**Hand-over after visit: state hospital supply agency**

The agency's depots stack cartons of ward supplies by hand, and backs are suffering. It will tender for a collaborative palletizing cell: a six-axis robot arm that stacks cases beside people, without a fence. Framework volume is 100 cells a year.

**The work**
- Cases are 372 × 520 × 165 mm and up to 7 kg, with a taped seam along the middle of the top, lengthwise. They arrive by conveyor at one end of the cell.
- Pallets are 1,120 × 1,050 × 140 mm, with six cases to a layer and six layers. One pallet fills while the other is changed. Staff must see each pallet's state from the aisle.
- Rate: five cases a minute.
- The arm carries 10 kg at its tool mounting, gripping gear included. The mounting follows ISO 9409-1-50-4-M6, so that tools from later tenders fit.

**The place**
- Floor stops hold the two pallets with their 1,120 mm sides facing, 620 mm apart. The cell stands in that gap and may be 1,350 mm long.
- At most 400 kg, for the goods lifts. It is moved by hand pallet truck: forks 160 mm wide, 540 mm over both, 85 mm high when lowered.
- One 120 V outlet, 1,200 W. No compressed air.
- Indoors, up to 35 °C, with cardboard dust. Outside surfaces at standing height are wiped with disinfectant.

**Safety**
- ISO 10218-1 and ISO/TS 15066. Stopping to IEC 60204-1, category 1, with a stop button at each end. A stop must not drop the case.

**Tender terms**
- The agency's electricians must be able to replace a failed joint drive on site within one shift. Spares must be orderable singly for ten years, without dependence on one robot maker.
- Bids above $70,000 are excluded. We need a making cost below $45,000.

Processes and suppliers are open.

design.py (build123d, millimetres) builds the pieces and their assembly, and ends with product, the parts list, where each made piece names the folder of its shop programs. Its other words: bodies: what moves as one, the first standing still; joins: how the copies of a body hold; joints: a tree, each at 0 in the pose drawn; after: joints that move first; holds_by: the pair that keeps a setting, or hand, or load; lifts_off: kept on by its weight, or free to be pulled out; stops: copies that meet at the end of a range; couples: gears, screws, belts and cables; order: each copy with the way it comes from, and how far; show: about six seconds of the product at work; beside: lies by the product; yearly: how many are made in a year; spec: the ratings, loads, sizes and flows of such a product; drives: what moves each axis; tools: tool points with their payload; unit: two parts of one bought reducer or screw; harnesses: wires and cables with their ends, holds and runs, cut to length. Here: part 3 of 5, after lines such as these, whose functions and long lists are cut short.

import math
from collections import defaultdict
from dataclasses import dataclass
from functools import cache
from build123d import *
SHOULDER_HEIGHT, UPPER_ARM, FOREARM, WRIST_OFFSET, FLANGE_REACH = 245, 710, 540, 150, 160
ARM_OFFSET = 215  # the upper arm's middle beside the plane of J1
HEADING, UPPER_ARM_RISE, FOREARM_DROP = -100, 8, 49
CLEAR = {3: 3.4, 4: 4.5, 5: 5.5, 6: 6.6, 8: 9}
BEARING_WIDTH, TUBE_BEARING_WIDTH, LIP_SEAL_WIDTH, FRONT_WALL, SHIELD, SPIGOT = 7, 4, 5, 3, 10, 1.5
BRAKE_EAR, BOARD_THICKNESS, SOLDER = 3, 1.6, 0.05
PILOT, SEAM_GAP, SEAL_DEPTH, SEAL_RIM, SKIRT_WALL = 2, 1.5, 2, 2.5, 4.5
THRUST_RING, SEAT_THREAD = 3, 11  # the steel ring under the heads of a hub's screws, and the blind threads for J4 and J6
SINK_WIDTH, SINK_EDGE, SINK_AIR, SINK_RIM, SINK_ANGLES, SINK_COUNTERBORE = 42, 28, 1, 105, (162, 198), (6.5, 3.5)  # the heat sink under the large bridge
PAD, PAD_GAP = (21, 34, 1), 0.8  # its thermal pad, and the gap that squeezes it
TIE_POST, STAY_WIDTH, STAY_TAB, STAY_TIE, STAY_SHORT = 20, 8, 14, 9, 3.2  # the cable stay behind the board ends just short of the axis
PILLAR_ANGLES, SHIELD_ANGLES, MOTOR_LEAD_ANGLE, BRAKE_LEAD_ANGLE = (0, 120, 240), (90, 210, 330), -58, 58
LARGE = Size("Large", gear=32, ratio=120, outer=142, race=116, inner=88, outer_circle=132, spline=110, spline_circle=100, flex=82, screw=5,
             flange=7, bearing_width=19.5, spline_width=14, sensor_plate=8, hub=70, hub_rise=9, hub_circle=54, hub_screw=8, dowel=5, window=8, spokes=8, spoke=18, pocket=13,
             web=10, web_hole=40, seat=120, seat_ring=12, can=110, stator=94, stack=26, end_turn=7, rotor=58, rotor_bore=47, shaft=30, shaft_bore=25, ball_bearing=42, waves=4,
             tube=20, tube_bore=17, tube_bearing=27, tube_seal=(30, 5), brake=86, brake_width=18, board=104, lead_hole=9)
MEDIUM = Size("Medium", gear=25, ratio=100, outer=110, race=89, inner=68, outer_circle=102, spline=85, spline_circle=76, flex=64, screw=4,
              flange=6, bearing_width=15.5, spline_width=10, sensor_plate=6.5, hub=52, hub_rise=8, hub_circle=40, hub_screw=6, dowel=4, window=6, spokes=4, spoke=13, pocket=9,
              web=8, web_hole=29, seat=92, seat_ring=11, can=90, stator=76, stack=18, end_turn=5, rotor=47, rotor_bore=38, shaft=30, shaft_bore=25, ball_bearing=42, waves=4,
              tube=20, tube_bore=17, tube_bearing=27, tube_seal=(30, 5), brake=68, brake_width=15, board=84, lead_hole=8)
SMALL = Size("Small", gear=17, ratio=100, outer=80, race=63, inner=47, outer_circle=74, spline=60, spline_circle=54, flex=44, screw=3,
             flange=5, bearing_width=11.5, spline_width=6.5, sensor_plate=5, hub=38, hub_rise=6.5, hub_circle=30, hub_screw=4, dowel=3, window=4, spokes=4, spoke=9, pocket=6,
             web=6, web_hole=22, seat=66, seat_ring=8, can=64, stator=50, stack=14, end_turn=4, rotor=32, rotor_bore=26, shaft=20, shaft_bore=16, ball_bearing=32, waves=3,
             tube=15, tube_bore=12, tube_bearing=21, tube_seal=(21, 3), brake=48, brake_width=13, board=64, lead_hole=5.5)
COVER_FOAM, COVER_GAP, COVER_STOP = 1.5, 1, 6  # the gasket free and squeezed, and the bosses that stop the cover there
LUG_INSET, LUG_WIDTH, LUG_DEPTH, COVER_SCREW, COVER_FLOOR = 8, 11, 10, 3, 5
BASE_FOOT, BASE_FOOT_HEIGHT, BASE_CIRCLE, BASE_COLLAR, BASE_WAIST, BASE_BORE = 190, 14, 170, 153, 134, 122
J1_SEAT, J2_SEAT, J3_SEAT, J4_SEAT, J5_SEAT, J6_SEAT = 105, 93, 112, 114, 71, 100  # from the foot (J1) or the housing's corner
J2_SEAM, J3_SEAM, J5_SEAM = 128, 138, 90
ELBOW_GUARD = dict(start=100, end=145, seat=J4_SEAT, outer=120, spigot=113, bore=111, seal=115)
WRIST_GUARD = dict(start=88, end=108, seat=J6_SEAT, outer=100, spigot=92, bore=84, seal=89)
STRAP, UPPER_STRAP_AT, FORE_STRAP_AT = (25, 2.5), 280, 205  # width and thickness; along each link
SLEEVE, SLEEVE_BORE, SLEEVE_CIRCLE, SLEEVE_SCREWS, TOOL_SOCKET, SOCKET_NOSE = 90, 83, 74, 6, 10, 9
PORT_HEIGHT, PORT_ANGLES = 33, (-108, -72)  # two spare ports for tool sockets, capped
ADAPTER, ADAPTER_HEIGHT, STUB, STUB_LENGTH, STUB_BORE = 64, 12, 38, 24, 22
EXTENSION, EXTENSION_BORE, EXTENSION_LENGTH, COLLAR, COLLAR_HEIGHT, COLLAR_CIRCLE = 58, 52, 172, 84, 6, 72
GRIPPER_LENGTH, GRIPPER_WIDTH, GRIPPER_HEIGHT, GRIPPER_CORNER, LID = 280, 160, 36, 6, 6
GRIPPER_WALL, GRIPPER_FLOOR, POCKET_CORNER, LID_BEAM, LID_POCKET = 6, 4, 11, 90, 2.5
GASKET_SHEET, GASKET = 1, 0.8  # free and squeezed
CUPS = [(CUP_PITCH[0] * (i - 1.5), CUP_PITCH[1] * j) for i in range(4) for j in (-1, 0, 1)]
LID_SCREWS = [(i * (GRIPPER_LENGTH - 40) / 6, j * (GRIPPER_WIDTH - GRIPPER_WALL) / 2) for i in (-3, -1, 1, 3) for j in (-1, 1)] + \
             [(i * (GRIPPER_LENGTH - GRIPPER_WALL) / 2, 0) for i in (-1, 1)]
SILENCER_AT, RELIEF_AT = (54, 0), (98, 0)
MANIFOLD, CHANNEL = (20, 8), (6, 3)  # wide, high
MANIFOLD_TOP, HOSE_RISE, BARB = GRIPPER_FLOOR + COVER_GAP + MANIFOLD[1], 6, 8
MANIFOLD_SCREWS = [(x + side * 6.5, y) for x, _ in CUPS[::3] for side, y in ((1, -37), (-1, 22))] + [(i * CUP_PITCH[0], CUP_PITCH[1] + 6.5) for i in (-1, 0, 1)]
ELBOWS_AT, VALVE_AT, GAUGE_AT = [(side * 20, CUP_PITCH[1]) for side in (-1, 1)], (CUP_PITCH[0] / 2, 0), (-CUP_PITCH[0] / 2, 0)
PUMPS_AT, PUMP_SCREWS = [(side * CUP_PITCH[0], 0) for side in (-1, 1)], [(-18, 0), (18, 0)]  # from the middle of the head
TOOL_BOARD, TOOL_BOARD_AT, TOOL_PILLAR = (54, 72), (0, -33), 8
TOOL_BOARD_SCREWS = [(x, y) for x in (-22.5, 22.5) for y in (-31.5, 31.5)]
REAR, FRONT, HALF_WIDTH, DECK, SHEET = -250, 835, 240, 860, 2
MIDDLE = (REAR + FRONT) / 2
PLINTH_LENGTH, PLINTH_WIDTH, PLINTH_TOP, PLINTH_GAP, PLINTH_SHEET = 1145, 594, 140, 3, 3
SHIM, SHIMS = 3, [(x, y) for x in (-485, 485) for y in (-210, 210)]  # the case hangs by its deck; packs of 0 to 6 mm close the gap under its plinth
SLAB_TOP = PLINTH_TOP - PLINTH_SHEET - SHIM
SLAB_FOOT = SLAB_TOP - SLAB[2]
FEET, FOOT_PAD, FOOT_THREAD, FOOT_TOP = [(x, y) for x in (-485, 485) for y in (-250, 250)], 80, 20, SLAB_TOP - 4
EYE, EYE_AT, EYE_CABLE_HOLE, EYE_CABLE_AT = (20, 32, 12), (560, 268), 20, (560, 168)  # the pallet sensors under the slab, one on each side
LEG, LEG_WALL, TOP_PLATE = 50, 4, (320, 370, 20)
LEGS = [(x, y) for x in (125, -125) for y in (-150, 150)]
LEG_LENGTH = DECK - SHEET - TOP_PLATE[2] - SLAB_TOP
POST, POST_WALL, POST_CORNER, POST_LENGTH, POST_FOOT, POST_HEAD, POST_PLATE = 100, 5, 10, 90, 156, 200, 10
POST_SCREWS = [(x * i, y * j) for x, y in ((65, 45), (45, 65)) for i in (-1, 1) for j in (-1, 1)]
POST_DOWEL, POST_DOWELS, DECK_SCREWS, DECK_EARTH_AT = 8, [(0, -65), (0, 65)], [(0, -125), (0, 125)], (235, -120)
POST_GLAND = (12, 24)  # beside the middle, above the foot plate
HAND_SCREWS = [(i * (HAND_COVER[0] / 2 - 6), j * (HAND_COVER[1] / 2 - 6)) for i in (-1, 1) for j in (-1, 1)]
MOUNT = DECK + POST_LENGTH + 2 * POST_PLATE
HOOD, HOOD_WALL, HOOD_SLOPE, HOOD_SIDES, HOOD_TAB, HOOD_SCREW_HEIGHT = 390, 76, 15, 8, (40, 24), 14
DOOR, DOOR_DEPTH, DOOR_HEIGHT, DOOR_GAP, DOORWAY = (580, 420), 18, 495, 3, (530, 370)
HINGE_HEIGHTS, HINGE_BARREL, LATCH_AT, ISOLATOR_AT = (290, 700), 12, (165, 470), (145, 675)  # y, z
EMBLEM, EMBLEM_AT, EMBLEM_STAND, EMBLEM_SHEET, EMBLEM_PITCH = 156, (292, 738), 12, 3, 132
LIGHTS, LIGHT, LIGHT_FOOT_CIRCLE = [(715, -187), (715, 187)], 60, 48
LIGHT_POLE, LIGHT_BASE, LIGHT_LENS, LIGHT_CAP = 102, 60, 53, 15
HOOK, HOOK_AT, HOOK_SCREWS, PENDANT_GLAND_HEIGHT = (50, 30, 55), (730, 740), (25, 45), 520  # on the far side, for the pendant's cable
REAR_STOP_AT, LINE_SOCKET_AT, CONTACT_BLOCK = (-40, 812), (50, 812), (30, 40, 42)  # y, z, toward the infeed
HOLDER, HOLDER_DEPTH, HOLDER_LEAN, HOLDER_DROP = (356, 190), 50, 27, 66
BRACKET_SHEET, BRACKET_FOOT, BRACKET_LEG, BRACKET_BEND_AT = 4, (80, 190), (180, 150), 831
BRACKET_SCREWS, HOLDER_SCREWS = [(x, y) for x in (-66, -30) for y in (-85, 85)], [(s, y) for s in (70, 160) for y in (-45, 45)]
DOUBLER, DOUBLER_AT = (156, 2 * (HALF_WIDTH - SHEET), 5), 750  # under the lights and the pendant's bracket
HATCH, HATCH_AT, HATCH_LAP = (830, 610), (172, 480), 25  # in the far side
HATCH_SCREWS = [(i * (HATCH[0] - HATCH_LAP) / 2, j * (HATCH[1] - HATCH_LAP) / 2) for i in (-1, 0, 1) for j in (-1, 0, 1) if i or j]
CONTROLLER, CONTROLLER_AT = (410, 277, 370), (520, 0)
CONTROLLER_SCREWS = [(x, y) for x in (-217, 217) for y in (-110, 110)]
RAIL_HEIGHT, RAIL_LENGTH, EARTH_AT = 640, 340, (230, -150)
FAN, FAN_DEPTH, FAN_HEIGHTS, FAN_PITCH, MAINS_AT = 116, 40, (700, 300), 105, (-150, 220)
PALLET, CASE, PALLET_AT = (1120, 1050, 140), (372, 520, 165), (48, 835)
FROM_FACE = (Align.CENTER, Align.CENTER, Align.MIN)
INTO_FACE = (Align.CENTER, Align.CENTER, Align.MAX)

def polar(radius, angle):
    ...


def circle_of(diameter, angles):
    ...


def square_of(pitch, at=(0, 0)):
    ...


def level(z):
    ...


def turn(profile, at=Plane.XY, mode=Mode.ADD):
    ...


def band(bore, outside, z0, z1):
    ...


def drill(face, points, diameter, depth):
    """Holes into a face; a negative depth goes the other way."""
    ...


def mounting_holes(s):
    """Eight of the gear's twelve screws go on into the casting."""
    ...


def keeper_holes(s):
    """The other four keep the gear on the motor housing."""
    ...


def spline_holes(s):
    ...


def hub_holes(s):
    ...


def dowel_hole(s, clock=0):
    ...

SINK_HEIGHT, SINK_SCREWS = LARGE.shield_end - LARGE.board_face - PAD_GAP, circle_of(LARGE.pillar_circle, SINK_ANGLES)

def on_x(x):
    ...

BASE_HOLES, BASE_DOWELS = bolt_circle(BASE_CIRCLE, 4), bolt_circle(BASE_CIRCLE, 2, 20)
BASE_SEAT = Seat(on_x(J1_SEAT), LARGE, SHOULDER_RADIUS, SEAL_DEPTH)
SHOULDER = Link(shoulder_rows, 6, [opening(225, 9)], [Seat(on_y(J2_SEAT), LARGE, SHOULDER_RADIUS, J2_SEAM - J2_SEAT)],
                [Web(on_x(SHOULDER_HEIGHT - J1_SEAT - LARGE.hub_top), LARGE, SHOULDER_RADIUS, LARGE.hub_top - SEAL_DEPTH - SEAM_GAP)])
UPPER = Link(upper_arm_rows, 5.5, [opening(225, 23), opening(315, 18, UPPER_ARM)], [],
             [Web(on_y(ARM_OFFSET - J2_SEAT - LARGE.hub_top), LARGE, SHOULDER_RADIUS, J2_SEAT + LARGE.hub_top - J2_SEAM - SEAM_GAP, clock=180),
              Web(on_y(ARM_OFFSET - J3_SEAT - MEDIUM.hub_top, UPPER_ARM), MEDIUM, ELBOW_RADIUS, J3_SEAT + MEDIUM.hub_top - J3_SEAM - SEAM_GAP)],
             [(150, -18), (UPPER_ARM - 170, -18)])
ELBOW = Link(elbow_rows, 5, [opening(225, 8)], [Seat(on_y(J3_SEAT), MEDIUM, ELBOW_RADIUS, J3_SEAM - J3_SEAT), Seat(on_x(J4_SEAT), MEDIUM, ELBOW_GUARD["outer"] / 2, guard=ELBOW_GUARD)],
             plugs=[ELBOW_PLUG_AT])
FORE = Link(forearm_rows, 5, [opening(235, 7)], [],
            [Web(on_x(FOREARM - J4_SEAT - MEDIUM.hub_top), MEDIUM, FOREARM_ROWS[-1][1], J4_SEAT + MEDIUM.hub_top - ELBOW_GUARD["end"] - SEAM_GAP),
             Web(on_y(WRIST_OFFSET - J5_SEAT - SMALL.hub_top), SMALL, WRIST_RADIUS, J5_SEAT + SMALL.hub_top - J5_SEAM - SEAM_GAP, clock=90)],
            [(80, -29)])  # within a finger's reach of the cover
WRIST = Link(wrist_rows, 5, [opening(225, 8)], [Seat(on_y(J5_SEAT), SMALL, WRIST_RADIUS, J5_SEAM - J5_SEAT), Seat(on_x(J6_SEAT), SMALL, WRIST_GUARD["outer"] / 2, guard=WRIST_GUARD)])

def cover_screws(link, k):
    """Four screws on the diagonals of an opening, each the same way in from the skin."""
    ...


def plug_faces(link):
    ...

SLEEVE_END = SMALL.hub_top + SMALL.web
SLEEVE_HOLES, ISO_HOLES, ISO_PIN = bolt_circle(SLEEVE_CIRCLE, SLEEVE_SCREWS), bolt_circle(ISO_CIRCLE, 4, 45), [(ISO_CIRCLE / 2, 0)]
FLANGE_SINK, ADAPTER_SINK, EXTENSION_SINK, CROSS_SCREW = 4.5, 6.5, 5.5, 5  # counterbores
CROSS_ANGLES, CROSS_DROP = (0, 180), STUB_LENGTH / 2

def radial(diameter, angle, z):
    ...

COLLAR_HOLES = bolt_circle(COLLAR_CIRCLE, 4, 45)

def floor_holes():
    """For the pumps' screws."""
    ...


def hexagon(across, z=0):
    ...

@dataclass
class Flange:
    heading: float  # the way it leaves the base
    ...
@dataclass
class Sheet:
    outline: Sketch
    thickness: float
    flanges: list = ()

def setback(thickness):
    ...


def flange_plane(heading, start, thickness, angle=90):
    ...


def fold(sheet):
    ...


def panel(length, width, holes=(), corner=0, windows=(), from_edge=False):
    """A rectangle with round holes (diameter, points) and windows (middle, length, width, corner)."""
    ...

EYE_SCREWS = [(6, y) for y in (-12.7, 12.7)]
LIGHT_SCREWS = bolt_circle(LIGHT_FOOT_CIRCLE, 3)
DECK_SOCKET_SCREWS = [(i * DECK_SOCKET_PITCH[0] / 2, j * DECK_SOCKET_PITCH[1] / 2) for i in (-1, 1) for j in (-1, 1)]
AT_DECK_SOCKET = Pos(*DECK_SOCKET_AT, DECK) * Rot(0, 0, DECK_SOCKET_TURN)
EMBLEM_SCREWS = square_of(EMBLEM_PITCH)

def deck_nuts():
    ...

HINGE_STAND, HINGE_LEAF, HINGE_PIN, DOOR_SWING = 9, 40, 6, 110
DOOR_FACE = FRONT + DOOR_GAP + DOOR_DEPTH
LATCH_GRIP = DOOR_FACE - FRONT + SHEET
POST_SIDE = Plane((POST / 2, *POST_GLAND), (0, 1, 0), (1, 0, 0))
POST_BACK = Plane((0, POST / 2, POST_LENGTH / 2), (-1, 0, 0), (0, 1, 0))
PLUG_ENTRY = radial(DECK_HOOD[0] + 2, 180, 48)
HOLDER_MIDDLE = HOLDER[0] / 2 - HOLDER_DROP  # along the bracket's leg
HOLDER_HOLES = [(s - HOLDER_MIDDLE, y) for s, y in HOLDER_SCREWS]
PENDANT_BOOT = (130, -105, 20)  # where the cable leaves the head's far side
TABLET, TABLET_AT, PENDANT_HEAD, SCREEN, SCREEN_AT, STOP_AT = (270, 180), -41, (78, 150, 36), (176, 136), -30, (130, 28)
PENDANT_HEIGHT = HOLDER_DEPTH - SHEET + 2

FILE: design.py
def make_pendant():
    with BuildPart() as pendant:
        extrude(Pos(TABLET_AT, 0) * panel(*TABLET, corner=14), PENDANT_HEIGHT)
        chamfer(pendant.edges().filter_by(Plane.XY), 3)
        extrude(Pos(STOP_AT[0], 0) * panel(*PENDANT_HEAD[:2], corner=10), PENDANT_HEAD[2])
        extrude(Pos(SCREEN_AT, 0, PENDANT_HEIGHT) * panel(*SCREEN, corner=2), -1, mode=Mode.SUBTRACT)
        with Locations((STOP_AT[0], -STOP_AT[1] - 10, PENDANT_HEAD[2])):
            Cylinder(11, 8, align=FROM_FACE)  # mode switch
        extrude(Pos(STOP_AT[0], PENDANT_HEAD[1] / 2, 8) * panel(50, 14, corner=4), 20)  # enabling grip
        turn([(0, 0), (12, 0), (16, 30), (0, 30)], Plane(PENDANT_BOOT, (1, 0, 0), (0, 1, 0)))
        drill(Plane.XY, HOLDER_HOLES, 12, -4)
    return pendant.part


def make_stylus_clip():
    with BuildPart() as clip:
        extrude(panel(20, 30, corner=3), 14)
        drill(Plane.XZ.offset(15), [(0, 10.5)], 9, 30)
    return clip.part


def cable_hook_sheet():
    (depth, width, height), back = HOOK, setback(SHEET)
    plate = panel(height - back, width, [(CLEAR[4], [(z - back, 0) for z in HOOK_SCREWS])], from_edge=True)
    return Sheet(panel(depth - 2 * back, width), SHEET, [Flange(0, depth / 2 - back, width, panel(14, width, from_edge=True)), Flange(180, depth / 2 - back, width, plate)])


def make_cable_hook():
    return fold(cable_hook_sheet())


def make_stop_button():
    with BuildPart() as button:
        turn([(0, 0), (20, 0), (20, 14), (36, 14, 1), (36, 26, 4), (0, 26)])
    return button.part


# ---- Inside the cabinet
CONTROLLER_SOCKETS = {"mains": (-170, -90), "arm": (-150, 80), "fan": (-170, 0), "near light": (120, -90), "pendant": (120, 0), "far light": (120, 90),
                      "near pallet": (40, -90), "far pallet": (40, 90), "rear stop": (-90, 15), "line": (-40, 50)}
SOCKET_HEIGHT, RAIL_DEPTH = 8, 7.5
TERMINALS, BREAKER = (60, 48, 45), (84, 36, 70)  # high, wide, deep
TERMINALS_AT, BREAKER_AT = -90, 0


def make_controller():
    length, width, height = CONTROLLER
    with BuildPart() as controller:
        extrude(panel(length, width, corner=4), height)
        extrude(panel(length + 48, width, [(CLEAR[6], CONTROLLER_SCREWS)], corner=4), 3)
        with Locations(*[(x, y, height) for x, y in CONTROLLER_SOCKETS.values()]):
            Cylinder(15, SOCKET_HEIGHT, align=FROM_FACE)
        with BuildSketch(Plane.YZ.offset(length / 2)):
            with Locations((0, height / 2)), GridLocations(100, 16, 2, 10):
                SlotOverall(80, 6)
        extrude(amount=-2, mode=Mode.SUBTRACT)
    return controller.part


def make_din_rail():
    """EN 60715 TH 35-7.5, along y."""
    half = [(13.5, 0), (13.5, RAIL_DEPTH - 1), (17.5, RAIL_DEPTH - 1), (17.5, RAIL_DEPTH), (12.5, RAIL_DEPTH), (12.5, 1)]
    with BuildPart() as rail:
        with BuildSketch(Plane.XZ):
            Polygon(*half, *[(-x, z) for x, z in reversed(half)], align=None)
        extrude(amount=RAIL_LENGTH / 2, both=True)
        drill(level(1), [(0, y) for _, y in LEGS[:2]], CLEAR[4], 1)
    return rail.part


def make_rail_unit(high, wide, deep):
    with BuildPart() as unit:
        with Locations((0, 0, RAIL_DEPTH - 3)):
            Box(high, wide, deep - 15, align=FROM_FACE)
            Box(45, wide, deep, align=FROM_FACE)
            Box(34, wide, 3, align=FROM_FACE, mode=Mode.SUBTRACT)
        with Locations((0, 0, RAIL_DEPTH)):
            Box(35, wide, 1, align=INTO_FACE, mode=Mode.SUBTRACT)
    return unit.part


TIE_MOUNT, STUD_COLLAR, EARTH_NUT, TOOTHED_WASHER, WASHER, LUG = 5, 3, 5.2, 0.7, 4, 1  # heights; the last is a ring terminal's thickness


def make_tie_mount():
    with BuildPart() as mount:
        extrude(panel(20, 20, corner=2), 1.5)
        extrude(panel(9, 9, corner=1), TIE_MOUNT)
        with Locations((0, 0, 1.5)):
            Box(5, 10, 2, align=FROM_FACE, mode=Mode.SUBTRACT)
    return mount.part


def make_earth_stud():
    with BuildPart() as stud:
        turn([(0, 0), (13, 0), (13, STUD_COLLAR), (6, STUD_COLLAR), (6, STUD_COLLAR + 9, 0.6), (0, STUD_COLLAR + 9)])
    return stud.part


def make_nut(thread, across, height):
    with BuildPart() as nut:
        extrude(hexagon(across), height)
        drill(level(height), [(0, 0)], thread, height)
    return nut.part


def make_toothed_washer():
    with BuildPart() as washer:
        turn(band(6.4, 11, 0, TOOTHED_WASHER))
        with PolarLocations(5.5, 12):
            Box(2.4, 0.6, TOOTHED_WASHER, align=FROM_FACE, mode=Mode.SUBTRACT)
    return washer.part


def make_filter_vent(depth):
    with BuildPart() as vent:
        extrude(panel(FAN + 16, FAN + 16, [(CLEAR[4], square_of(FAN_PITCH))], corner=6), 6)
        Cylinder(FAN / 2, depth, align=INTO_FACE)
        drill(Plane.XY, [(0, 0)], FAN - 6, depth)
        with BuildSketch():
            with GridLocations(0, 10, 1, 8):
                SlotOverall(76, 6)
        extrude(amount=6, mode=Mode.SUBTRACT)
    return vent.part


# ---- What the cell works on
def make_pallet():
    length, width, height = PALLET
    with BuildPart() as pallet:
        extrude(panel(length, width, corner=25), height)
        for plane, span, through in ((Plane.XZ, length, width), (Plane.YZ, width, length)):
            with BuildSketch(plane):
                with Locations((-span * 0.22, height * 0.42), (span * 0.22, height * 0.42)):
                    RectangleRounded(span * 0.3, height * 0.62, 15)
            extrude(amount=through, both=True, mode=Mode.SUBTRACT)
    return pallet.part


def make_case():
    with BuildPart() as case:
        Box(*CASE, align=FROM_FACE)
        chamfer(case.edges(), 2)
        with Locations((0, 0, CASE[2])):
            Box(2, CASE[1], 1, align=INTO_FACE, mode=Mode.SUBTRACT)  # where the flaps meet
    return case.part


UP, AHEAD, ACROSS = Vector(0, 0, 1), Vector(1, 0, 0), Vector(0, 1, 0)
OUT, SIDE = Vector(*polar(1, HEADING)), Vector(*polar(1, HEADING - 90))
ALONG_UPPER, ALONG_FORE = (OUT * polar(1, a)[0] + UP * polar(1, a)[1] for a in (UPPER_ARM_RISE, -FOREARM_DROP))
SHOULDER_POINT = UP * (MOUNT + SHOULDER_HEIGHT)
ELBOW_POINT = SHOULDER_POINT + ALONG_UPPER * UPPER_ARM
WRIST_POINT = ELBOW_POINT + ALONG_FORE * FOREARM
FLANGE_POINT = WRIST_POINT + SIDE * WRIST_OFFSET - UP * FLANGE_REACH


def frame(origin, x, y):
    return Plane(origin, x, Vector(x).cross(Vector(y))).location


def point(at, x=0, y=0, z=0):
    return list((at * Pos(x, y, z)).position)


def way(at, x=0, y=0, z=1):
    return Vector(point(at, x, y, z)) - at.position


OVER = Rot(180, 0, 0)
AT_BASE = frame(UP * MOUNT, UP, ACROSS)
AT_SHOULDER = frame(SHOULDER_POINT, -UP, SIDE)
AT_UPPER = frame(SHOULDER_POINT + SIDE * ARM_OFFSET, ALONG_UPPER, -SIDE)
AT_ELBOW = frame(ELBOW_POINT, ALONG_FORE, SIDE)
AT_FORE = frame(WRIST_POINT, -ALONG_FORE, SIDE)
AT_WRIST = frame(WRIST_POINT + SIDE * WRIST_OFFSET, -UP, -SIDE)
AT_SLEEVE = frame(FLANGE_POINT + UP * (FLANGE_REACH - J6_SEAT), -AHEAD, ACROSS)
AT_FLANGE = frame(FLANGE_POINT, -AHEAD, ACROSS)
AT_LID = frame(FLANGE_POINT - UP * (ADAPTER_HEIGHT + EXTENSION_LENGTH + LID), -AHEAD, -ACROSS)

# ---- Copies, their bodies and joins, in the order of assembly
PLACES, BODIES, JOINS, ORDER = defaultdict(list), defaultdict(list, cell=[]), [], []


def fit(piece, at, body="cell"):
    PLACES[piece].append(at)
    BODIES[body].append(f"{piece}-{len(PLACES[piece])}")
    return BODIES[body][-1]


def fit_each(piece, at, points, z=0, body="cell", turned=Rot()):
    return [fit(piece, at * Pos(*p, z) * turned, body) for p in points]


def listed(copies):
    return [copies] if isinstance(copies, str) else list(copies)


def join(how, copies, to):
    JOINS.extend([copy, to, how] for copy in listed(copies))
    return copies


def put(copies, side=None, travel=40):
    return {"put": listed(copies)} if side is None else {"put": listed(copies), "from": list(side), "travel": travel}


def put_along(copies, *moves):
    return {"put": listed(copies), "path": [list(move) for move in moves]}


def group(name, *steps):
    ORDER.append({"group": name, "steps": list(steps)})
    return "@" + name


def by_hatch(copy, first):
    """A small piece that comes in by the service hatch, at a height between the controller and the rail."""
    piece, _, count = copy.rpartition("-")
    start = PLACES[piece][int(count) - 1].position + first
    moves = [first, UP * (HATCH_AT[1] + 80 - start.Z), AHEAD * min(CONTROLLER_AT[0] - start.X, 0), ACROSS * (HALF_WIDTH + 80 - start.Y)]
    return put_along(copy, *[move for move in moves if move.length])


TIES = {}


def tie_mount(name, on, at, out, along, body="cell", inside=False):
    """A self-adhesive mount, and the place over it where a cable is tied."""
    copy = join("glue", fit("Tie mount", Plane(at, along, out).location, body), on)
    TIES[name] = {"tie": copy, "at": list(Vector(at) + out * (TIE_MOUNT + 4.5)), "along": list(along)}
    return by_hatch(copy, out * 15) if inside else put(copy, out, 15)


def earth_stud(on, at, body="cell"):
    stud = join("weld", fit("Earth stud", at, body), on)
    washer, nut = (fit(piece, at * Pos(0, 0, STUD_COLLAR + LUG + z), body) for piece, z in (("Toothed washer", 0), ("Earth nut", TOOTHED_WASHER)))
    return [put(copy, way(at), 20) for copy in (stud, washer, nut)]


def dowel_pair(points, z, into):
    """One round dowel and one diamond pin."""
    toward = Vector(*points[0]) - Vector(*points[1])
    return put(join("press", [fit("Dowel 8x20", Pos(*points[0], z)), fit("Diamond pin", Plane((*points[1], z), toward, UP).location)], into), UP)


# Frame: MIG welded, faced and drilled on top, then powder coated
slab = fit("Ballast slab", Pos(MIDDLE, 0, SLAB_FOOT))
top_plate = fit("Top plate", Pos(0, 0, SLAB_TOP + LEG_LENGTH))
legs = join("weld", join("weld", fit_each("Frame leg", Pos(), LEGS, SLAB_TOP), slab), top_plate)
AT_CONTROLLER = Pos(*CONTROLLER_AT, SLAB_TOP)
AT_RAIL = frame((LEGS[0][0] + LEG / 2, 0, RAIL_HEIGHT), UP, -ACROSS)
controller, rail = fit("Controller", AT_CONTROLLER), fit("DIN rail", AT_RAIL)
terminals, breaker = join("clamp", [fit("Terminal block", AT_RAIL * Pos(0, -TERMINALS_AT)), fit("Breaker", AT_RAIL * Pos(0, -BREAKER_AT))], rail)
earth_washer, earth_screw = fit("Toothed washer", Pos(*EARTH_AT, SLAB_TOP)), fit("Screw M6x12", Pos(*EARTH_AT, SLAB_TOP + TOOTHED_WASHER + LUG))
AT_EYES = [Pos(EYE_AT[0], side * EYE_AT[1], SLAB_FOOT) * Rot(0, 0, 90 - side * 90) for side in (-1, 1)]
eyes = [fit("Pallet sensor", at) for at in AT_EYES]
feet = [group(f"foot {k}", put(fit("Levelling foot", Pos(MIDDLE + x, y))), put(fit("Foot nut", Pos(MIDDLE + x, y, SLAB_FOOT) * OVER), UP, 50)) for k, (x, y) in enumerate(FEET, 1)]
ORDER += [put(slab), put(legs, UP), put(top_plate, UP), *[put(foot, -UP) for foot in feet], put([controller, earth_washer], UP),
          put(eyes, -UP), put([screw for at in AT_EYES for screw in fit_each("Screw M3x16", at, EYE_SCREWS, -EYE[2], turned=OVER)], -UP),
          dowel_pair(POST_DOWELS, DECK - 12, top_plate), put(fit_each("Shim pack", Pos(MIDDLE, 0), SHIMS, SLAB_TOP), UP),
          *[tie_mount(f"{name} {k}", top_plate, (x, y, SLAB_TOP + LEG_LENGTH), -UP, AHEAD)
            for name, y in (("stop", CONTROLLER_SOCKETS["rear stop"][1]), ("line", LINE_SOCKET_AT[0])) for k, x in enumerate((-95, 140), 1)],
          *[tie_mount(f"{name} pallet {k}", controller, (EYE_CABLE_AT[0], side * CONTROLLER[1] / 2, z), ACROSS * side, UP)
            for name, side in (("near", -1), ("far", 1)) for k, z in enumerate((260, 460), 1)],
          put(fit_each("Screw M6x12", AT_CONTROLLER, CONTROLLER_SCREWS, 3) + [earth_screw], UP), put(rail, AHEAD),
          put(fit_each("Button screw M4x8", AT_RAIL, [(0, y) for _, y in LEGS[:2]], 1), AHEAD), put(breaker, -ACROSS, 220), put(terminals, -ACROSS, 140),
          *[tie_mount(name, legs[k], (LEGS[k][0], LEGS[k][1] + LEG / 2, z), ACROSS, AHEAD)
            for name, k, z in (("cord rear", 2, 225), ("cord front", 0, 440), ("fan front", 0, 560), ("fan rear", 2, 430))]]

# Stainless case: TIG welded on its plinth, lowered over the frame, and screwed to its top plate and, through shims, to its slab
plinth, shell = fit("Plinth", Pos(MIDDLE, 0, PLINTH_TOP) * OVER), fit("Cabinet shell", Pos(MIDDLE, 0, DECK) * OVER)
AT_NEAR_SIDE = frame((0, SHEET - HALF_WIDTH, 0), AHEAD, UP)
sides = [fit("Near side panel", AT_NEAR_SIDE), fit("Far side panel", frame((0, HALF_WIDTH, 0), AHEAD, UP))]
join("weld", [shell, *join("weld", sides, shell)], plinth)
AT_VENTS = [frame((REAR, 0, z), -ACROSS, UP) for z in FAN_HEIGHTS]
AT_EMBLEM = AT_NEAR_SIDE * Pos(*EMBLEM_AT, SHEET)
HINGE_AXIS = (FRONT + HINGE_STAND, -DOOR[1] / 2 - HINGE_STAND)
hinge_pins = join("weld", [fit("Hinge pin half", Pos(*HINGE_AXIS, z)) for z in HINGE_HEIGHTS], shell)
door = fit("Door", frame((DOOR_FACE, 0, DOOR_HEIGHT), UP, ACROSS), "door")
AT_LATCH, AT_ISOLATOR = (frame((DOOR_FACE, *at), ACROSS, UP) for at in (LATCH_AT, ISOLATOR_AT))
hinge_leaves = join("weld", [fit("Hinge door half", Pos(*HINGE_AXIS, z), "door") for z in HINGE_HEIGHTS], door)
latch = [fit("Latch housing", AT_LATCH, "door"), fit("Latch spindle", AT_LATCH, "latch")]
isolator = fit("Isolator switch", AT_ISOLATOR * Pos(0, 0, -SHEET) * OVER, "door")
AT_DOOR_STUD, AT_DECK_STUD = frame((DOOR_FACE - SHEET, 10, ISOLATOR_AT[1] - 45), -ACROSS, UP), Pos(*DECK_EARTH_AT, DECK - SHEET) * OVER
door_set = group("door set", put(door), put(hinge_leaves, -ACROSS), *earth_stud(door, AT_DOOR_STUD, "door"),
                 put(latch, AHEAD), put(fit("Lock nut M22", AT_LATCH * Pos(0, 0, -SHEET) * OVER, "door"), -AHEAD),
                 put([fit("Isolator plate", AT_ISOLATOR, "door"), fit("Isolator knob", AT_ISOLATOR, "door")], AHEAD), put(isolator, -AHEAD),
                 *[tie_mount(name, door, (DOOR_FACE - SHEET, y, ISOLATOR_AT[1]), -AHEAD, ACROSS, "door") for name, y in (("door", -100), ("switch", 65))])
under_deck = [tie_mount(name, shell, (x, y, DECK - SHEET), -UP, AHEAD, inside=True) for name, x, y in (("deck rear", 330, -90), ("deck front", 620, -110))]
AT_MAINS, AT_PENDANT_GLAND = frame((REAR, *MAINS_AT), -ACROSS, UP), frame((HOOK_AT[0], HALF_WIDTH, PENDANT_GLAND_HEIGHT), -AHEAD, UP)
mains_gland, pendant_gland = fit("Gland M16", AT_MAINS), fit("Gland M16", AT_PENDANT_GLAND)
AT_REAR_STOP, AT_LINE = (frame((REAR, *at), -ACROSS, UP) for at in (REAR_STOP_AT, LINE_SOCKET_AT))
line_socket, stop_contacts = fit("Line socket", AT_LINE), fit("Rear stop contacts", AT_REAR_STOP * Pos(0, 0, -SHEET) * OVER)
glands = [step for gland, at in ((mains_gland, AT_MAINS), (pendant_gland, AT_PENDANT_GLAND), (line_socket, AT_LINE))
          for step in (put(gland, way(at)), by_hatch(fit("Lock nut M16", at * Pos(0, 0, -SHEET) * OVER), -way(at) * 60))]
rear_stop = [put(fit("Rear stop button", AT_REAR_STOP), -AHEAD), by_hatch(stop_contacts, AHEAD * 80)]
deck_earth = [fit(piece, AT_DECK_STUD * Pos(0, 0, z)) for piece, z in (("Earth nut", 0), ("Toothed washer", EARTH_NUT + LUG), ("Earth nut", EARTH_NUT + LUG + TOOTHED_WASHER))]
deck_bolt = [put(fit("Button screw M6x16", Pos(*DECK_EARTH_AT, DECK)), UP), *[put(copy, -UP, 20) for copy in deck_earth]]
AT_HATCH = frame((HATCH_AT[0], HALF_WIDTH, HATCH_AT[1]), -AHEAD, UP)
HOOK_HOLES = [(HATCH_AT[0] - HOOK_AT[0], HOOK_AT[1] + z - HATCH_AT[1]) for z in HOOK_SCREWS]
doubler = join("weld", fit("Deck doubler", Pos(DOUBLER_AT, 0, DECK - SHEET - DOUBLER[2])), shell)
join("weld", sides, doubler)
side_sets = [group(name, put(side), put(join("press", fit_each("Clinch nut", at, holes, -SHEET, turned=OVER), side), -way(at), 10))
             for name, side, at, holes in (("near side", sides[0], AT_EMBLEM, EMBLEM_SCREWS), ("far side", sides[1], AT_HATCH, HATCH_SCREWS + HOOK_HOLES))]
case = group("case", put(shell), put(join("press", fit_each("Clinch nut", Pos(), deck_nuts(), DECK - SHEET, turned=OVER), shell), -UP, 10),
             put(join("press", [nut for at in AT_VENTS for nut in fit_each("Clinch nut", at, square_of(FAN_PITCH), -SHEET, turned=OVER)], shell), AHEAD, 10),
             put(doubler, -UP), *deck_bolt, put(side_sets[0], -ACROSS), put(side_sets[1], ACROSS), put(plinth, -UP), put(hinge_pins, AHEAD),
             *under_deck, *glands, *rear_stop, put(join("glue", fit("Door seal", frame((FRONT, 0, DOOR_HEIGHT), UP, -ACROSS)), shell), AHEAD))
fan, vent = fit("Filter fan", AT_VENTS[1]), fit("Outlet filter", AT_VENTS[0])
ORDER += [put(case, UP, DECK + 20), put(fit_each("Button screw M6x16", Pos(), DECK_SCREWS, DECK), UP),
          *[by_hatch(fit(piece, Pos(MIDDLE + x, y, PLINTH_TOP + z)), UP * 30) for piece, z in (("Washer M8", 0), ("Screw M8x25", WASHER)) for x, y in SHIMS],
          put(fit("Cable hook", Pos(HOOK_AT[0], HALF_WIDTH + HOOK[0] / 2, HOOK_AT[1]) * Rot(0, 0, 90)), ACROSS), put(fit_each("Button screw M4x8", AT_HATCH, HOOK_HOLES, SHEET), ACROSS),
          put_along(door_set, UP * (HINGE_LEAF - 8), AHEAD * 80), by_hatch(fit("Latch cam", AT_LATCH, "latch"), -AHEAD * 40),
          by_hatch(fit("Button screw M6x10", AT_LATCH * Pos(0, 0, -LATCH_GRIP - 3) * OVER, "latch"), -AHEAD * 40),
          put([fan, vent], -AHEAD, 60), put([screw for at in AT_VENTS for screw in fit_each("Button screw M4x12", at, square_of(FAN_PITCH), 6)], -AHEAD),
          put(fit_each("Emblem spacer", AT_EMBLEM, EMBLEM_SCREWS), -ACROSS), put(fit("Emblem plate", AT_EMBLEM * Pos(0, 0, EMBLEM_STAND)), -ACROSS),
          put(fit_each("Button screw M4x20", AT_EMBLEM, EMBLEM_SCREWS, EMBLEM_STAND + EMBLEM_SHEET), -ACROSS)]

# Stack lights and pendant
light_bases = []

for at in (Pos(*p, DECK) for p in LIGHTS):
    tiers = zip(("Light foot", "Light pole", "Light base", "Green lens", "Amber lens", "Red lens", "Light cap"),
                (0, 0, LIGHT_POLE, *(LIGHT_POLE + LIGHT_BASE + k * LIGHT_LENS for k in range(4))))
    stack = [fit(piece, at * Pos(0, 0, z)) for piece, z in tiers]
    light_bases.append(stack[2])
    ORDER += [put(stack, UP), put_along(fit_each("Button screw M4x12", at, LIGHT_SCREWS, 6), UP * 30)]
AT_BRACKET = Pos(BRACKET_BEND_AT, 0, DECK)
AT_LEG = AT_BRACKET * flange_plane(0, 0, BRACKET_SHEET, 90 + HOLDER_LEAN).location
AT_HOLDER = AT_LEG * Pos(HOLDER_MIDDLE, 0) * OVER
AT_PENDANT = AT_HOLDER * Pos(0, 0, SHEET)
bracket, holder, pendant = fit("Pendant bracket", AT_BRACKET), fit("Pendant holder", AT_HOLDER), fit("Pendant", AT_PENDANT)
facing = way(AT_HOLDER)
ORDER += [put(group("bracket", put(bracket), put(join("press", fit_each("Clinch nut", AT_LEG, HOLDER_SCREWS, BRACKET_SHEET), bracket), -facing, 10)), UP),
          put(fit_each("Button screw M4x12", AT_BRACKET, BRACKET_SCREWS, BRACKET_SHEET), UP), put(holder, facing),
          put(fit_each("Button screw M4x8", AT_HOLDER, HOLDER_HOLES, SHEET), facing, 70),
          put([pendant, fit("Pendant screen", AT_PENDANT * Pos(SCREEN_AT, 0, PENDANT_HEIGHT - 1)), fit("Emergency stop", AT_PENDANT * Pos(*STOP_AT, PENDANT_HEAD[2]))], facing, 70),
          put(join("glue", fit("Stylus clip", AT_HOLDER * Pos(-HOLDER[0] / 2, 0, 30) * Rot(0, -90, 0)), holder), -way(AT_HOLDER, 1, 0, 0), 10)]
join("rests", pendant, holder)

# Post: TIG welded, then faced, drilled and reamed at both ends; dowelled and bolted through the deck into the top plate
AT_POST = Pos(0, 0, DECK + POST_PLATE)
AT_FITTINGS, AT_HAND_HOLE = [AT_POST * POST_SIDE.location, AT_DECK_SOCKET * PLUG_ENTRY.location], AT_POST * POST_BACK.location
post_tube = fit("Post tube", AT_POST)
post_foot, post_head = join("weld", [fit("Post foot", Pos(0, 0, DECK)), fit("Post head", Pos(0, 0, MOUNT - POST_PLATE))], post_tube)
post_fitting, plug_fitting = (fit("Conduit fitting", at) for at in AT_FITTINGS)
deck_socket, deck_plug = fit("Deck socket", AT_DECK_SOCKET), fit("Deck plug", AT_DECK_SOCKET)
ORDER += [put(group("post", put(post_foot), put(post_tube, UP), put(post_head, UP)), UP),
          dowel_pair(BASE_DOWELS, MOUNT - POST_PLATE, post_head),
          *[put_along(fit("Screw M8x30", AT_POST * Pos(*p)), UP * 35, Vector(*p), UP * 100) for p in POST_SCREWS], put(post_fitting, AHEAD),
          tie_mount("post", post_foot, point(AT_POST, -5, POST_GLAND[0]), UP, AHEAD),
          put([deck_socket, deck_plug, fit("Deck plug lever", AT_DECK_SOCKET * Pos(7, 0))], UP), put(fit_each("Button screw M4x12", AT_DECK_SOCKET, DECK_SOCKET_SCREWS, 4), UP, 80),
          put(plug_fitting, way(AT_FITTINGS[1]), 20), put(fit("Service hatch", AT_HATCH), ACROSS), put(fit_each("Button screw M4x8", AT_HATCH, HATCH_SCREWS, SHEET), ACROSS)]  # its bare screws earth it

# Base, with the hood's floor under its four bolts
AT_HOOD = Pos(0, 0, MOUNT + BASE_FOOT_HEIGHT)
AT_FACETS = [AT_HOOD * Rot(0, 0, k * 360 / HOOD_SIDES) * frame((HOOD / 2, 0, 0), UP, ACROSS) for k in range(HOOD_SIDES)]
hood_floor = fit("Hood floor", AT_HOOD)
ORDER += [put(fit("Base", AT_BASE), UP)]
ORDER += [put(group("hood floor", put(hood_floor), *[put(join("press", fit("Clinch nut", at * Pos(HOOD_SCREW_HEIGHT, 0, 2 * SHEET)), hood_floor), way(at), 10) for at in AT_FACETS]), UP, 120),
          put(fit_each("Screw M8x25", AT_HOOD, BASE_HOLES, SHEET), UP, 130)]

# Every screw of post, arm and gripper is set with threadlocker; those of the gears and hubs are of class 12.9
SCREW_LENGTHS = {LARGE: (40, 30, 35, 25), MEDIUM: (35, 25, 25, 20), SMALL: (30, 20, 20, 16)}  # to the casting, to the motor housing, through the spline, into the hub


class Joint:
    """A cartridge, built on the bench and screwed into its seat. Its output bolts to the link that has the web."""

    def __init__(self, name, seat, host_at, host, output_at, output, feed_stay=False):
        self.name, self.host, self.output, self.size, self.output_at = name, host, output, seat.size, output_at
        s = seat.size
        at = self.at = host_at * seat.plane.location
        front, spun = way(at), f"{name} rotor"
        self.front, self.spun = front, spun
        fixed = lambda piece, place=Pos(): fit(f"{s.name} {piece}", at * place, host)
        fast = lambda piece, place=Pos(): fit(f"{s.name} {piece}", at * place, spun)
        slow = lambda piece: fit(f"{s.name} {piece}", output_at, output)
        mounting, keeper, spline, self.hub_length = SCREW_LENGTHS[s]
        housing, shield, shaft, sensor = fixed("motor housing"), fixed("end shield"), fast("rotor shaft"), slow("torque sensor")
        self.stator, self.rotor, self.gauges = join("glue", fixed("stator"), housing), join("glue", fast("rotor"), shaft), join("glue", slow("gauge foil"), sensor)
        bearing_places = [at * Pos(0, 0, z) for z in (s.wall, s.shield_front - BEARING_WIDTH)]
        bearings = [[join("press", fit(f"Bearing {s.shaft} inner ring", place, spun), shaft), fit(f"Bearing {s.shaft} outer ring", place, host)] for place in bearing_places]
        join("glue", bearings[0][1], housing)  # retaining compound: the front bearing takes the wave generator's thrust both ways
        seal = join("press", fit(f"Lip seal {s.shaft}", at * Pos(0, 0, s.seal_foot), host), housing)
        self.flexspline, self.cam, self.brake = fixed("flexspline"), join("press", fast("wave generator"), shaft), fixed("brake")
        self.spline = slow("circular spline")
        gear = [self.flexspline, self.cam, self.spline, fixed("output bearing outer ring"), slow("output bearing inner ring")]
        self.sensor, lid = sensor, slow("gear lid")
        self.tube = join("press", slow("cable tube"), lid)
        tube_seal = join("press", fit(f"Tube seal {s.tube}", at * Pos(0, 0, s.shaft_top), spun), self.cam)
        hub = join("press", fit(f"Encoder hub {s.shaft}", at * Pos(0, 0, s.brake_end), spun), shaft)
        tube_bearing = [fit(f"Tube bearing {s.tube} {ring} ring", at * Pos(0, 0, s.tube_bearing_top - TUBE_BEARING_WIDTH), body) for ring, body in (("outer", spun), ("inner", output))]
        join("glue", tube_bearing[0], hub)
        self.board = fixed("drive board", Pos(0, 0, s.board_face) * OVER)
        pillars = circle_of(s.pillar_circle, PILLAR_ANGLES)
        raised = pillars[::2] if feed_stay else pillars[:1]
        posts = fit_each("Tie post", at, raised, s.board_top, host, OVER)
        self.stays = [fixed("cable stay", Pos(*pillars[0], s.board_top - TIE_POST) * OVER), *fit_each("Feed stay", at, raised[1:], s.board_top - TIE_POST - SHEET, host)]
        self.last_screws = [fit(f"Button screw M3x{6 if p in raised else 10}", at * Pos(*p, s.board_top - (TIE_POST + SHEET) * (p in raised)) * OVER, host) for p in pillars]
        rotor = group(f"{name} rotor set", put(shaft), put(self.rotor, -front, 90), put(bearings[0], front, 60), put(bearings[1], -front, 60))
        rear = group(f"{name} shield set", put(shield), put(fit(f"Wave spring {s.ball_bearing}", bearing_places[1], host), front))
        sensing = group(f"{name} sensor set", put(sensor), put(self.gauges, front),
                        put(join("press", fit_each(f"Dowel {s.dowel}x{4 * s.dowel}", output_at, dowel_hole(s), s.hub_top + s.web - 1 - 4 * s.dowel, output), sensor), front))
        closure = group(f"{name} lid set", put(lid), put(self.tube, -front))
        encoding = group(f"{name} encoder set", put(hub), put(tube_bearing, -front), put(join("glue", fast("motor encoder ring"), hub), -front))
        cooling = []
        if s is LARGE:
            sink_at = at * Pos(0, 0, s.shield_end) * OVER
            sink = fit("Heat sink", sink_at, host)
            cooling = [put(sink, -front), put(fit_each("Screw M3x30", sink_at, SINK_SCREWS, SINK_HEIGHT - SINK_COUNTERBORE[1], host), -front),
                       put(join("glue", fit("Thermal pad", sink_at * Pos(-SINK_EDGE - PAD[0] / 2, 0, SINK_HEIGHT), host), sink), -front)]
        self.cartridge = group(
            f"{name} cartridge", put(housing), put(self.stator, -front, 60), put(seal, front), put(rotor, -front, 120), put(rear, -front, 60),
            put(fit_each("Screw M3x12", at, circle_of(s.can_circle, SHIELD_ANGLES), s.shield_end, host, OVER), -front),
            put(gear, front, 70), put(fit_each(f"Screw M{s.screw}x{keeper}", at, keeper_holes(s), s.outer_top, host), front, 60),
            put([self.brake, join("press", fast("brake disc"), shaft)], -front), put(fit_each(f"{s.name} pillar", at, pillars, s.shield_end - BRAKE_EAR, host, OVER), -front),
            put(encoding, -front), put(tube_seal, front), put(closure, front, 160), put(sensing, front),
            put(fit_each(f"Screw M{s.screw}x{spline}", output_at, spline_holes(s), s.plate_top, output), front),
            put(join("glue", slow("output encoder ring"), self.tube), -front), put(fixed("encoder stator"), -front), put(join("press", slow("grommet"), self.tube), -front),
            *cooling, put(self.board, -front), put(posts, -front), put(self.stays, -front), put(self.last_screws, -front))
        self.seating = [put(self.cartridge, front, 150), put(fit_each(f"Screw M{s.screw}x{mounting}", at, mounting_holes(s), s.outer_top, host), front, 60)]

    def seal(self, piece, z, into):
        return put(join("press", fit(piece, self.at * Pos(0, 0, z), self.host), into), self.front, 80)

    def grommet(self, link, travel=160):
        return put(join("press", fit(f"{self.size.name} web grommet", self.output_at, self.output), link), self.front, travel)

    def ring(self, *moves):
        s = self.size
        return put_along(fit(f"{s.name} thrust ring", self.output_at * Pos(0, 0, s.hub_top + s.web), self.output), *(moves or [self.front * 160]))

    def bolt(self, travel=160, length=None, ring=THRUST_RING):
        s = self.size
        self.hub_screws = fit_each(f"Screw M{s.hub_screw}x{length or self.hub_length}", self.output_at, hub_holes(s), s.hub_top + s.web + ring, self.output)
        return put(self.hub_screws, self.front, travel)


def output_frame(at, web):
    return at * web.plane.location * Rot(0, 0, web.clock) * OVER * Pos(0, 0, -web.size.hub_top)


def close(name, link, at, body, k=0):
    """Gasket, cover and its four screws."""
    face = at * link.openings[k].location
    return [put(fit(f"{name} gasket", face, body), way(face), 80), put(fit(f"{name} cover", at, body), way(face), 80),
            put(fit_each("Screw M3x12", face, cover_screws(link, k), COVER_GAP + COVER_FLOOR, body), way(face), 60)]


# The arm, from the base outward
J1 = Joint("J1", BASE_SEAT, AT_BASE, "cell", output_frame(AT_SHOULDER, SHOULDER.webs[0]), "shoulder")
J2 = Joint("J2", SHOULDER.seats[0], AT_SHOULDER, "shoulder", output_frame(AT_UPPER, UPPER.webs[0]), "upper arm", feed_stay=True)
J3 = Joint("J3", ELBOW.seats[0], AT_ELBOW, "elbow", output_frame(AT_UPPER, UPPER.webs[1]), "upper arm")
J4 = Joint("J4", ELBOW.seats[1], AT_ELBOW, "elbow", output_frame(AT_FORE, FORE.webs[0]), "forearm")
J5 = Joint("J5", WRIST.seats[0], AT_WRIST, "wrist", output_frame(AT_FORE, FORE.webs[1]), "forearm")
J6 = Joint("J6", WRIST.seats[1], AT_WRIST, "wrist", AT_SLEEVE, "tool")
ARM = [J1, J2, J3, J4, J5, J6]
shoulder, upper_arm, elbow = fit("Shoulder housing", AT_SHOULDER, "shoulder"), fit("Upper arm", AT_UPPER, "upper arm"), fit("Elbow housing", AT_ELBOW, "elbow")
forearm, wrist, sleeve = fit("Forearm", AT_FORE, "forearm"), fit("Wrist housing", AT_WRIST, "wrist"), fit("Wrist sleeve", AT_SLEEVE, "tool")
facets = [fit("Hood facet" if k else "Vented hood facet", at) for k, at in enumerate(AT_FACETS)]
hood = []  # two TIG-welded halves, which come off sideways with the arm in place
for name, first in (("far", 0), ("near", HOOD_SIDES // 2)):
    half = range(first, first + HOOD_SIDES // 2)
    welded = group(f"{name} hood half", put(facets[first]), *[put(join("weld", facets[k], facets[k - 1]), -way(AT_FACETS[k])) for k in half[1:]])
    hood.append(put(welded, -(way(AT_FACETS[first]) + way(AT_FACETS[half[-1]])).normalized(), 220))
elbow_unit = group("elbow unit", put(elbow), put(join("glue", fit("Elbow ring", J4.at, "elbow"), elbow), J4.front), *J3.seating, *J4.seating,
                   put([fit("Elbow plug", AT_ELBOW * face.location, "elbow") for face in plug_faces(ELBOW)], -J3.front),
                   J3.seal("J3 seal", J3_SEAM - J3_SEAT, elbow), J4.seal("J4 seal", ELBOW_GUARD["end"] - J4_SEAT, "Elbow ring-1"))
wrist_unit = group("wrist unit", put(wrist), put(join("glue", fit("Wrist ring", J6.at, "wrist"), wrist), J6.front), *J5.seating, *J6.seating,
                   J5.seal("J5 seal", J5_SEAM - J5_SEAT, wrist), J6.seal("J6 seal", WRIST_GUARD["end"] - J6_SEAT, "Wrist ring-1"))
tool_socket, tool_flange = fit("Tool socket", AT_SLEEVE * Pos(0, 0, SLEEVE_END), "tool"), fit("Tool flange", AT_SLEEVE * Pos(0, 0, SLEEVE_END), "tool")
ORDER += [*J1.seating, J1.seal("Large joint seal", SEAL_DEPTH, "Base-1"),
          put(fit("Hand hole cover", AT_HAND_HOLE), ACROSS), put(fit_each("Button screw M4x8", AT_HAND_HOLE, HAND_SCREWS, SHEET), ACROSS),
          put(shoulder, UP, 90), J1.grommet(shoulder), J1.ring(), J1.bolt(), *J2.seating, J2.seal("Large joint seal", J2_SEAM - J2_SEAT, shoulder),
          put(upper_arm, J2.front, 60), J2.grommet(upper_arm), J2.ring(J2.front * 55, way(AT_UPPER * UPPER.openings[0].location) * 90), J2.bolt(), put(elbow_unit, -J3.front, 60), J3.grommet(upper_arm), J3.ring(), J3.bolt(),
          put(forearm, J4.front, 60), J4.grommet(forearm, FOREARM), J4.ring(J4.front * FOREARM), J4.bolt(FOREARM),
          put(wrist_unit, -J5.front, 60), J5.grommet(forearm), J5.ring(), J5.bolt(), put(sleeve, J6.front, 60), J6.bolt(40, length=12, ring=0), put(tool_socket, -UP), put(tool_flange, -UP),
          put(fit_each("Screw M4x16", AT_FLANGE, SLEEVE_HOLES, -FLANGE_SINK, "tool"), -UP),
          *[put(fit("Port cap", at, "tool"), way(at)) for at in (AT_SLEEVE * radial(SLEEVE, angle, PORT_HEIGHT).location for angle in PORT_ANGLES)]]
for name, link, at, x in (("Upper arm", upper_arm, AT_UPPER, UPPER_STRAP_AT), ("Forearm", forearm, AT_FORE, FORE_STRAP_AT)):
    ORDER.append({**put(join("tie", fit(f"{name} strap", at * on_x(x).location, name.lower()), link)), "in_place": "wound"})

# Gripper
AT_TRAY, AT_EXTENSION = AT_LID * Pos(0, 0, -GASKET - GRIPPER_HEIGHT), AT_LID * Pos(0, 0, LID)
adapter, lid, gripper_body = fit("Tool adapter", AT_FLANGE, "tool"), fit("Gripper lid", AT_LID, "tool"), fit("Gripper body", AT_TRAY, "tool")
AT_PUMPS = [AT_TRAY * Pos(*p, GRIPPER_FLOOR) for p in PUMPS_AT]
AT_ELBOWS = [AT_TRAY * Pos(x, y, MANIFOLD_TOP) * Rot(0, 0, 180 * (x < 0)) for x, y in ELBOWS_AT]
AT_VALVE, AT_GAUGE = (AT_TRAY * Pos(*p, MANIFOLD_TOP) for p in (VALVE_AT, GAUGE_AT))
AT_TOOL_BOARD = AT_TRAY * Pos(*TOOL_BOARD_AT, GRIPPER_FLOOR + TOOL_PILLAR)
pumps, hose_elbows = [fit("Vacuum pump", at, "tool") for at in AT_PUMPS], [fit("Hose elbow", at, "tool") for at in AT_ELBOWS]
valve, vacuum_sensor = fit("Release valve", AT_VALVE, "tool"), fit("Vacuum sensor", AT_GAUGE, "tool")
tool_board, lid_socket = fit("Gripper board", AT_TOOL_BOARD, "tool"), fit("Tool socket", AT_EXTENSION, "tool")
tool_board_screws = fit_each("Button screw M3x6", AT_TOOL_BOARD, TOOL_BOARD_SCREWS, BOARD_THICKNESS, "tool")
lid_set = group("gripper lid", put(lid), put([lid_socket, fit("Silencer", AT_EXTENSION * Pos(*SILENCER_AT), "tool"), fit("Release air filter", AT_EXTENSION * Pos(*RELIEF_AT), "tool")], UP))
gripper = group("gripper", put(gripper_body), put(fit("Manifold gasket", AT_TRAY * Pos(0, 0, GRIPPER_FLOOR), "tool"), UP),
                put(fit("Manifold", AT_TRAY * Pos(0, 0, MANIFOLD_TOP - MANIFOLD[1]), "tool"), UP), put(fit_each("Button screw M3x14", AT_TRAY, MANIFOLD_SCREWS, MANIFOLD_TOP, "tool"), UP),
                put([*hose_elbows, valve, vacuum_sensor], UP), put(fit_each("Board pillar", AT_TOOL_BOARD, TOOL_BOARD_SCREWS, -TOOL_PILLAR, "tool"), UP), put(pumps, UP),
                put(fit_each("Button screw M3x10", AT_TRAY, floor_holes(), 0, "tool", OVER), -UP), put(tool_board, UP), put(tool_board_screws, UP),
                put(fit("Gripper gasket", AT_TRAY * Pos(0, 0, GRIPPER_HEIGHT), "tool"), UP), put(lid_set, UP),
                put(fit_each("Button screw M3x12", AT_LID, LID_SCREWS, LID, "tool"), UP), put(fit_each("Suction cup", AT_TRAY, CUPS, 0, "tool"), -UP))
cross_faces = [AT_EXTENSION * radial(EXTENSION - 2 * EXTENSION_SINK, a, EXTENSION_LENGTH - CROSS_DROP).location for a in CROSS_ANGLES]
ORDER += [put(join("press", fit_each("Dowel 6x12", AT_FLANGE, ISO_PIN, -6, "tool"), tool_flange), -UP), put(adapter, -UP),
          put(fit_each("Screw M6x16", AT_FLANGE, ISO_HOLES, ADAPTER_HEIGHT - ADAPTER_SINK, "tool"), -UP, 60), put(fit("Extension", AT_EXTENSION, "tool"), -UP),
          *[put(fit("Screw M5x12", at, "tool"), way(at)) for at in cross_faces],
          put(gripper, -UP, 50), *[put_along(fit("Screw M4x12", AT_EXTENSION * Pos(*p, COLLAR_HEIGHT), "tool"), UP * 40, way(AT_EXTENSION, *p, 0) * 6) for p in COLLAR_HOLES],
          *close("Shoulder", SHOULDER, AT_SHOULDER, "shoulder"), *close("Arm root", UPPER, AT_UPPER, "upper arm"), *close("Arm end", UPPER, AT_UPPER, "upper arm", 1),
          *close("Elbow", ELBOW, AT_ELBOW, "elbow"), *close("Forearm", FORE, AT_FORE, "forearm"), *close("Wrist", WRIST, AT_WRIST, "wrist"),
          *hood, *[put(fit("Button screw M4x8", at * Pos(HOOD_SCREW_HEIGHT, 0) * OVER), -way(at)) for at in AT_FACETS]]

# The cups cover 286 x 150 of a case's top, the long way across its seam. For the far corner of the lowest layer they grip it 86 mm off its middle, which asks 1190 of the arm's 1250 mm.
AT_PALLET = Pos(PALLET_AT[0], -PALLET_AT[1])
pallet = fit("Pallet", AT_PALLET)
LAYER = [(i * (CASE[0] + 2), j * (CASE[1] + 2) / 2) for i in (-1, 0, 1) for j in (-1, 1)]
layers = [fit_each("Case", AT_PALLET, LAYER, PALLET[2] + k * CASE[2]) for k in range(2)]
join("rests", layers[0], pallet)
for upper, lower in zip(*reversed(layers)):
    join("rests", upper, lower)
ORDER.append(put(group("load", put(pallet), *[put(layer, UP) for layer in layers]), -ACROSS, 1200))


# ---- Electrics
# Mains     120 V, 10 A: cord, rail terminals, isolator in the door, 13 A breaker, controller. Earth to frame, case, door and controller.
# Drives    48 V, 14 A: from the controller through its electronic breaker and two contactors; the braking resistor is on the arm's side of both.
#           The breaker passes 15 A without end, 20 A for 30 s and 40 A for 3 s, cuts a short in 0.1 ms, and is reset at the pendant. J2 takes 17 A at its rated
#           torque and full speed, and 28 A at its peak. The arm holds no fuse: the rail is AWG12 PTFE (22 A) on XT60 plugs as far as J4, and AWG16 silicone
#           (17.4 A) on XT30 plugs from there on; both are rated in the bundle. The return also carries SAFE and AUX, so the breaker watches it too, and holds it to 17 A.
# SAFE      48 V, 1.5 A, a supply of its own with a 2 A fuse, through both channels of the safety relay: every gate driver and every brake, and nothing else.
#           A stop button (pendant or rear), a lost frame or a power cut opens the relay at once. Each brake's coil empties into a 33 V clamp in 20 ms, and it has shut
#           by 40 ms (25 in the wrist). The motors hold the arm meanwhile: a capacitor feeds each gate driver for 150 ms (50 in the wrist), the controller's battery
#           buffers the rails, and the contactors open after 0.3 s. Then torque has ended, whatever firmware does (IEC 60204-1, stop category 1).
#           To free someone, the enabling grip gives SAFE and AUX with the contactors open, from the controller's battery if the mains is off, one brake at a time.
# AUX       24 V, 1.5 A, with a 2 A fuse: the tool port, and on each drive board a 3.3 V converter for each channel. It stays on in a stop, so a case is held.
# CAN       a screened twisted pair, each length earthed at its start and through 10 nF at its end. It is terminated in the controller and, by the solder jumper JP1,
#           on J6's board. Each channel of each joint sends its own counted and check-summed frames, and the controller drops SAFE if one is missing or the two differ.
# Tool      24 V, 1.1 A, from AUX through the 1.5 A limiter U10 of J6's board, and an RS-485 pair of its own whose transceivers stand 70 V. CAN stays inside the arm.
# Cabinet   24 V, 2 A: from the controller to pendant, both stack lights, fan, both pallet sensors and the line socket (conveyor, case sensor, area scanner).
# Each joint: the motor on its board's bridge ("motor", socket J3); the brake between Q8 and Q7, one for each channel ("brake", J4; it shuts without power);
#           the two gauge bridges on amplifiers U5 and U7 ("sensor", J7); the encoder's stator on J8, which it plugs into under the board.
# Gripper   pumps on Q1 and Q2 ("Pump 1", "Pump 2"), release valve on Q3, vacuum sensor on J5 of the gripper's board.
HARNESSES = []


def end(on, by, at, out, **more):
    return {"on": on, "by": by, "at": list(at), "out": list(out), **{key: list(v) if isinstance(v, Vector) else v for key, v in more.items()}}


def hold(at, along, **how):
    return {"at": list(at), "along": list(along), **how}


def harness(name, after, ends, runs, holds=(), **conductors):
    HARNESSES.append({"name": name, "after": after, "ends": ends, "holds": dict(holds), "runs": runs, **conductors})


def covered(cover, *via):
    return {"via": list(via), "cover": cover}


def socket(j, ref, **more):
    return {"board": j.board, "ref": ref, **more}
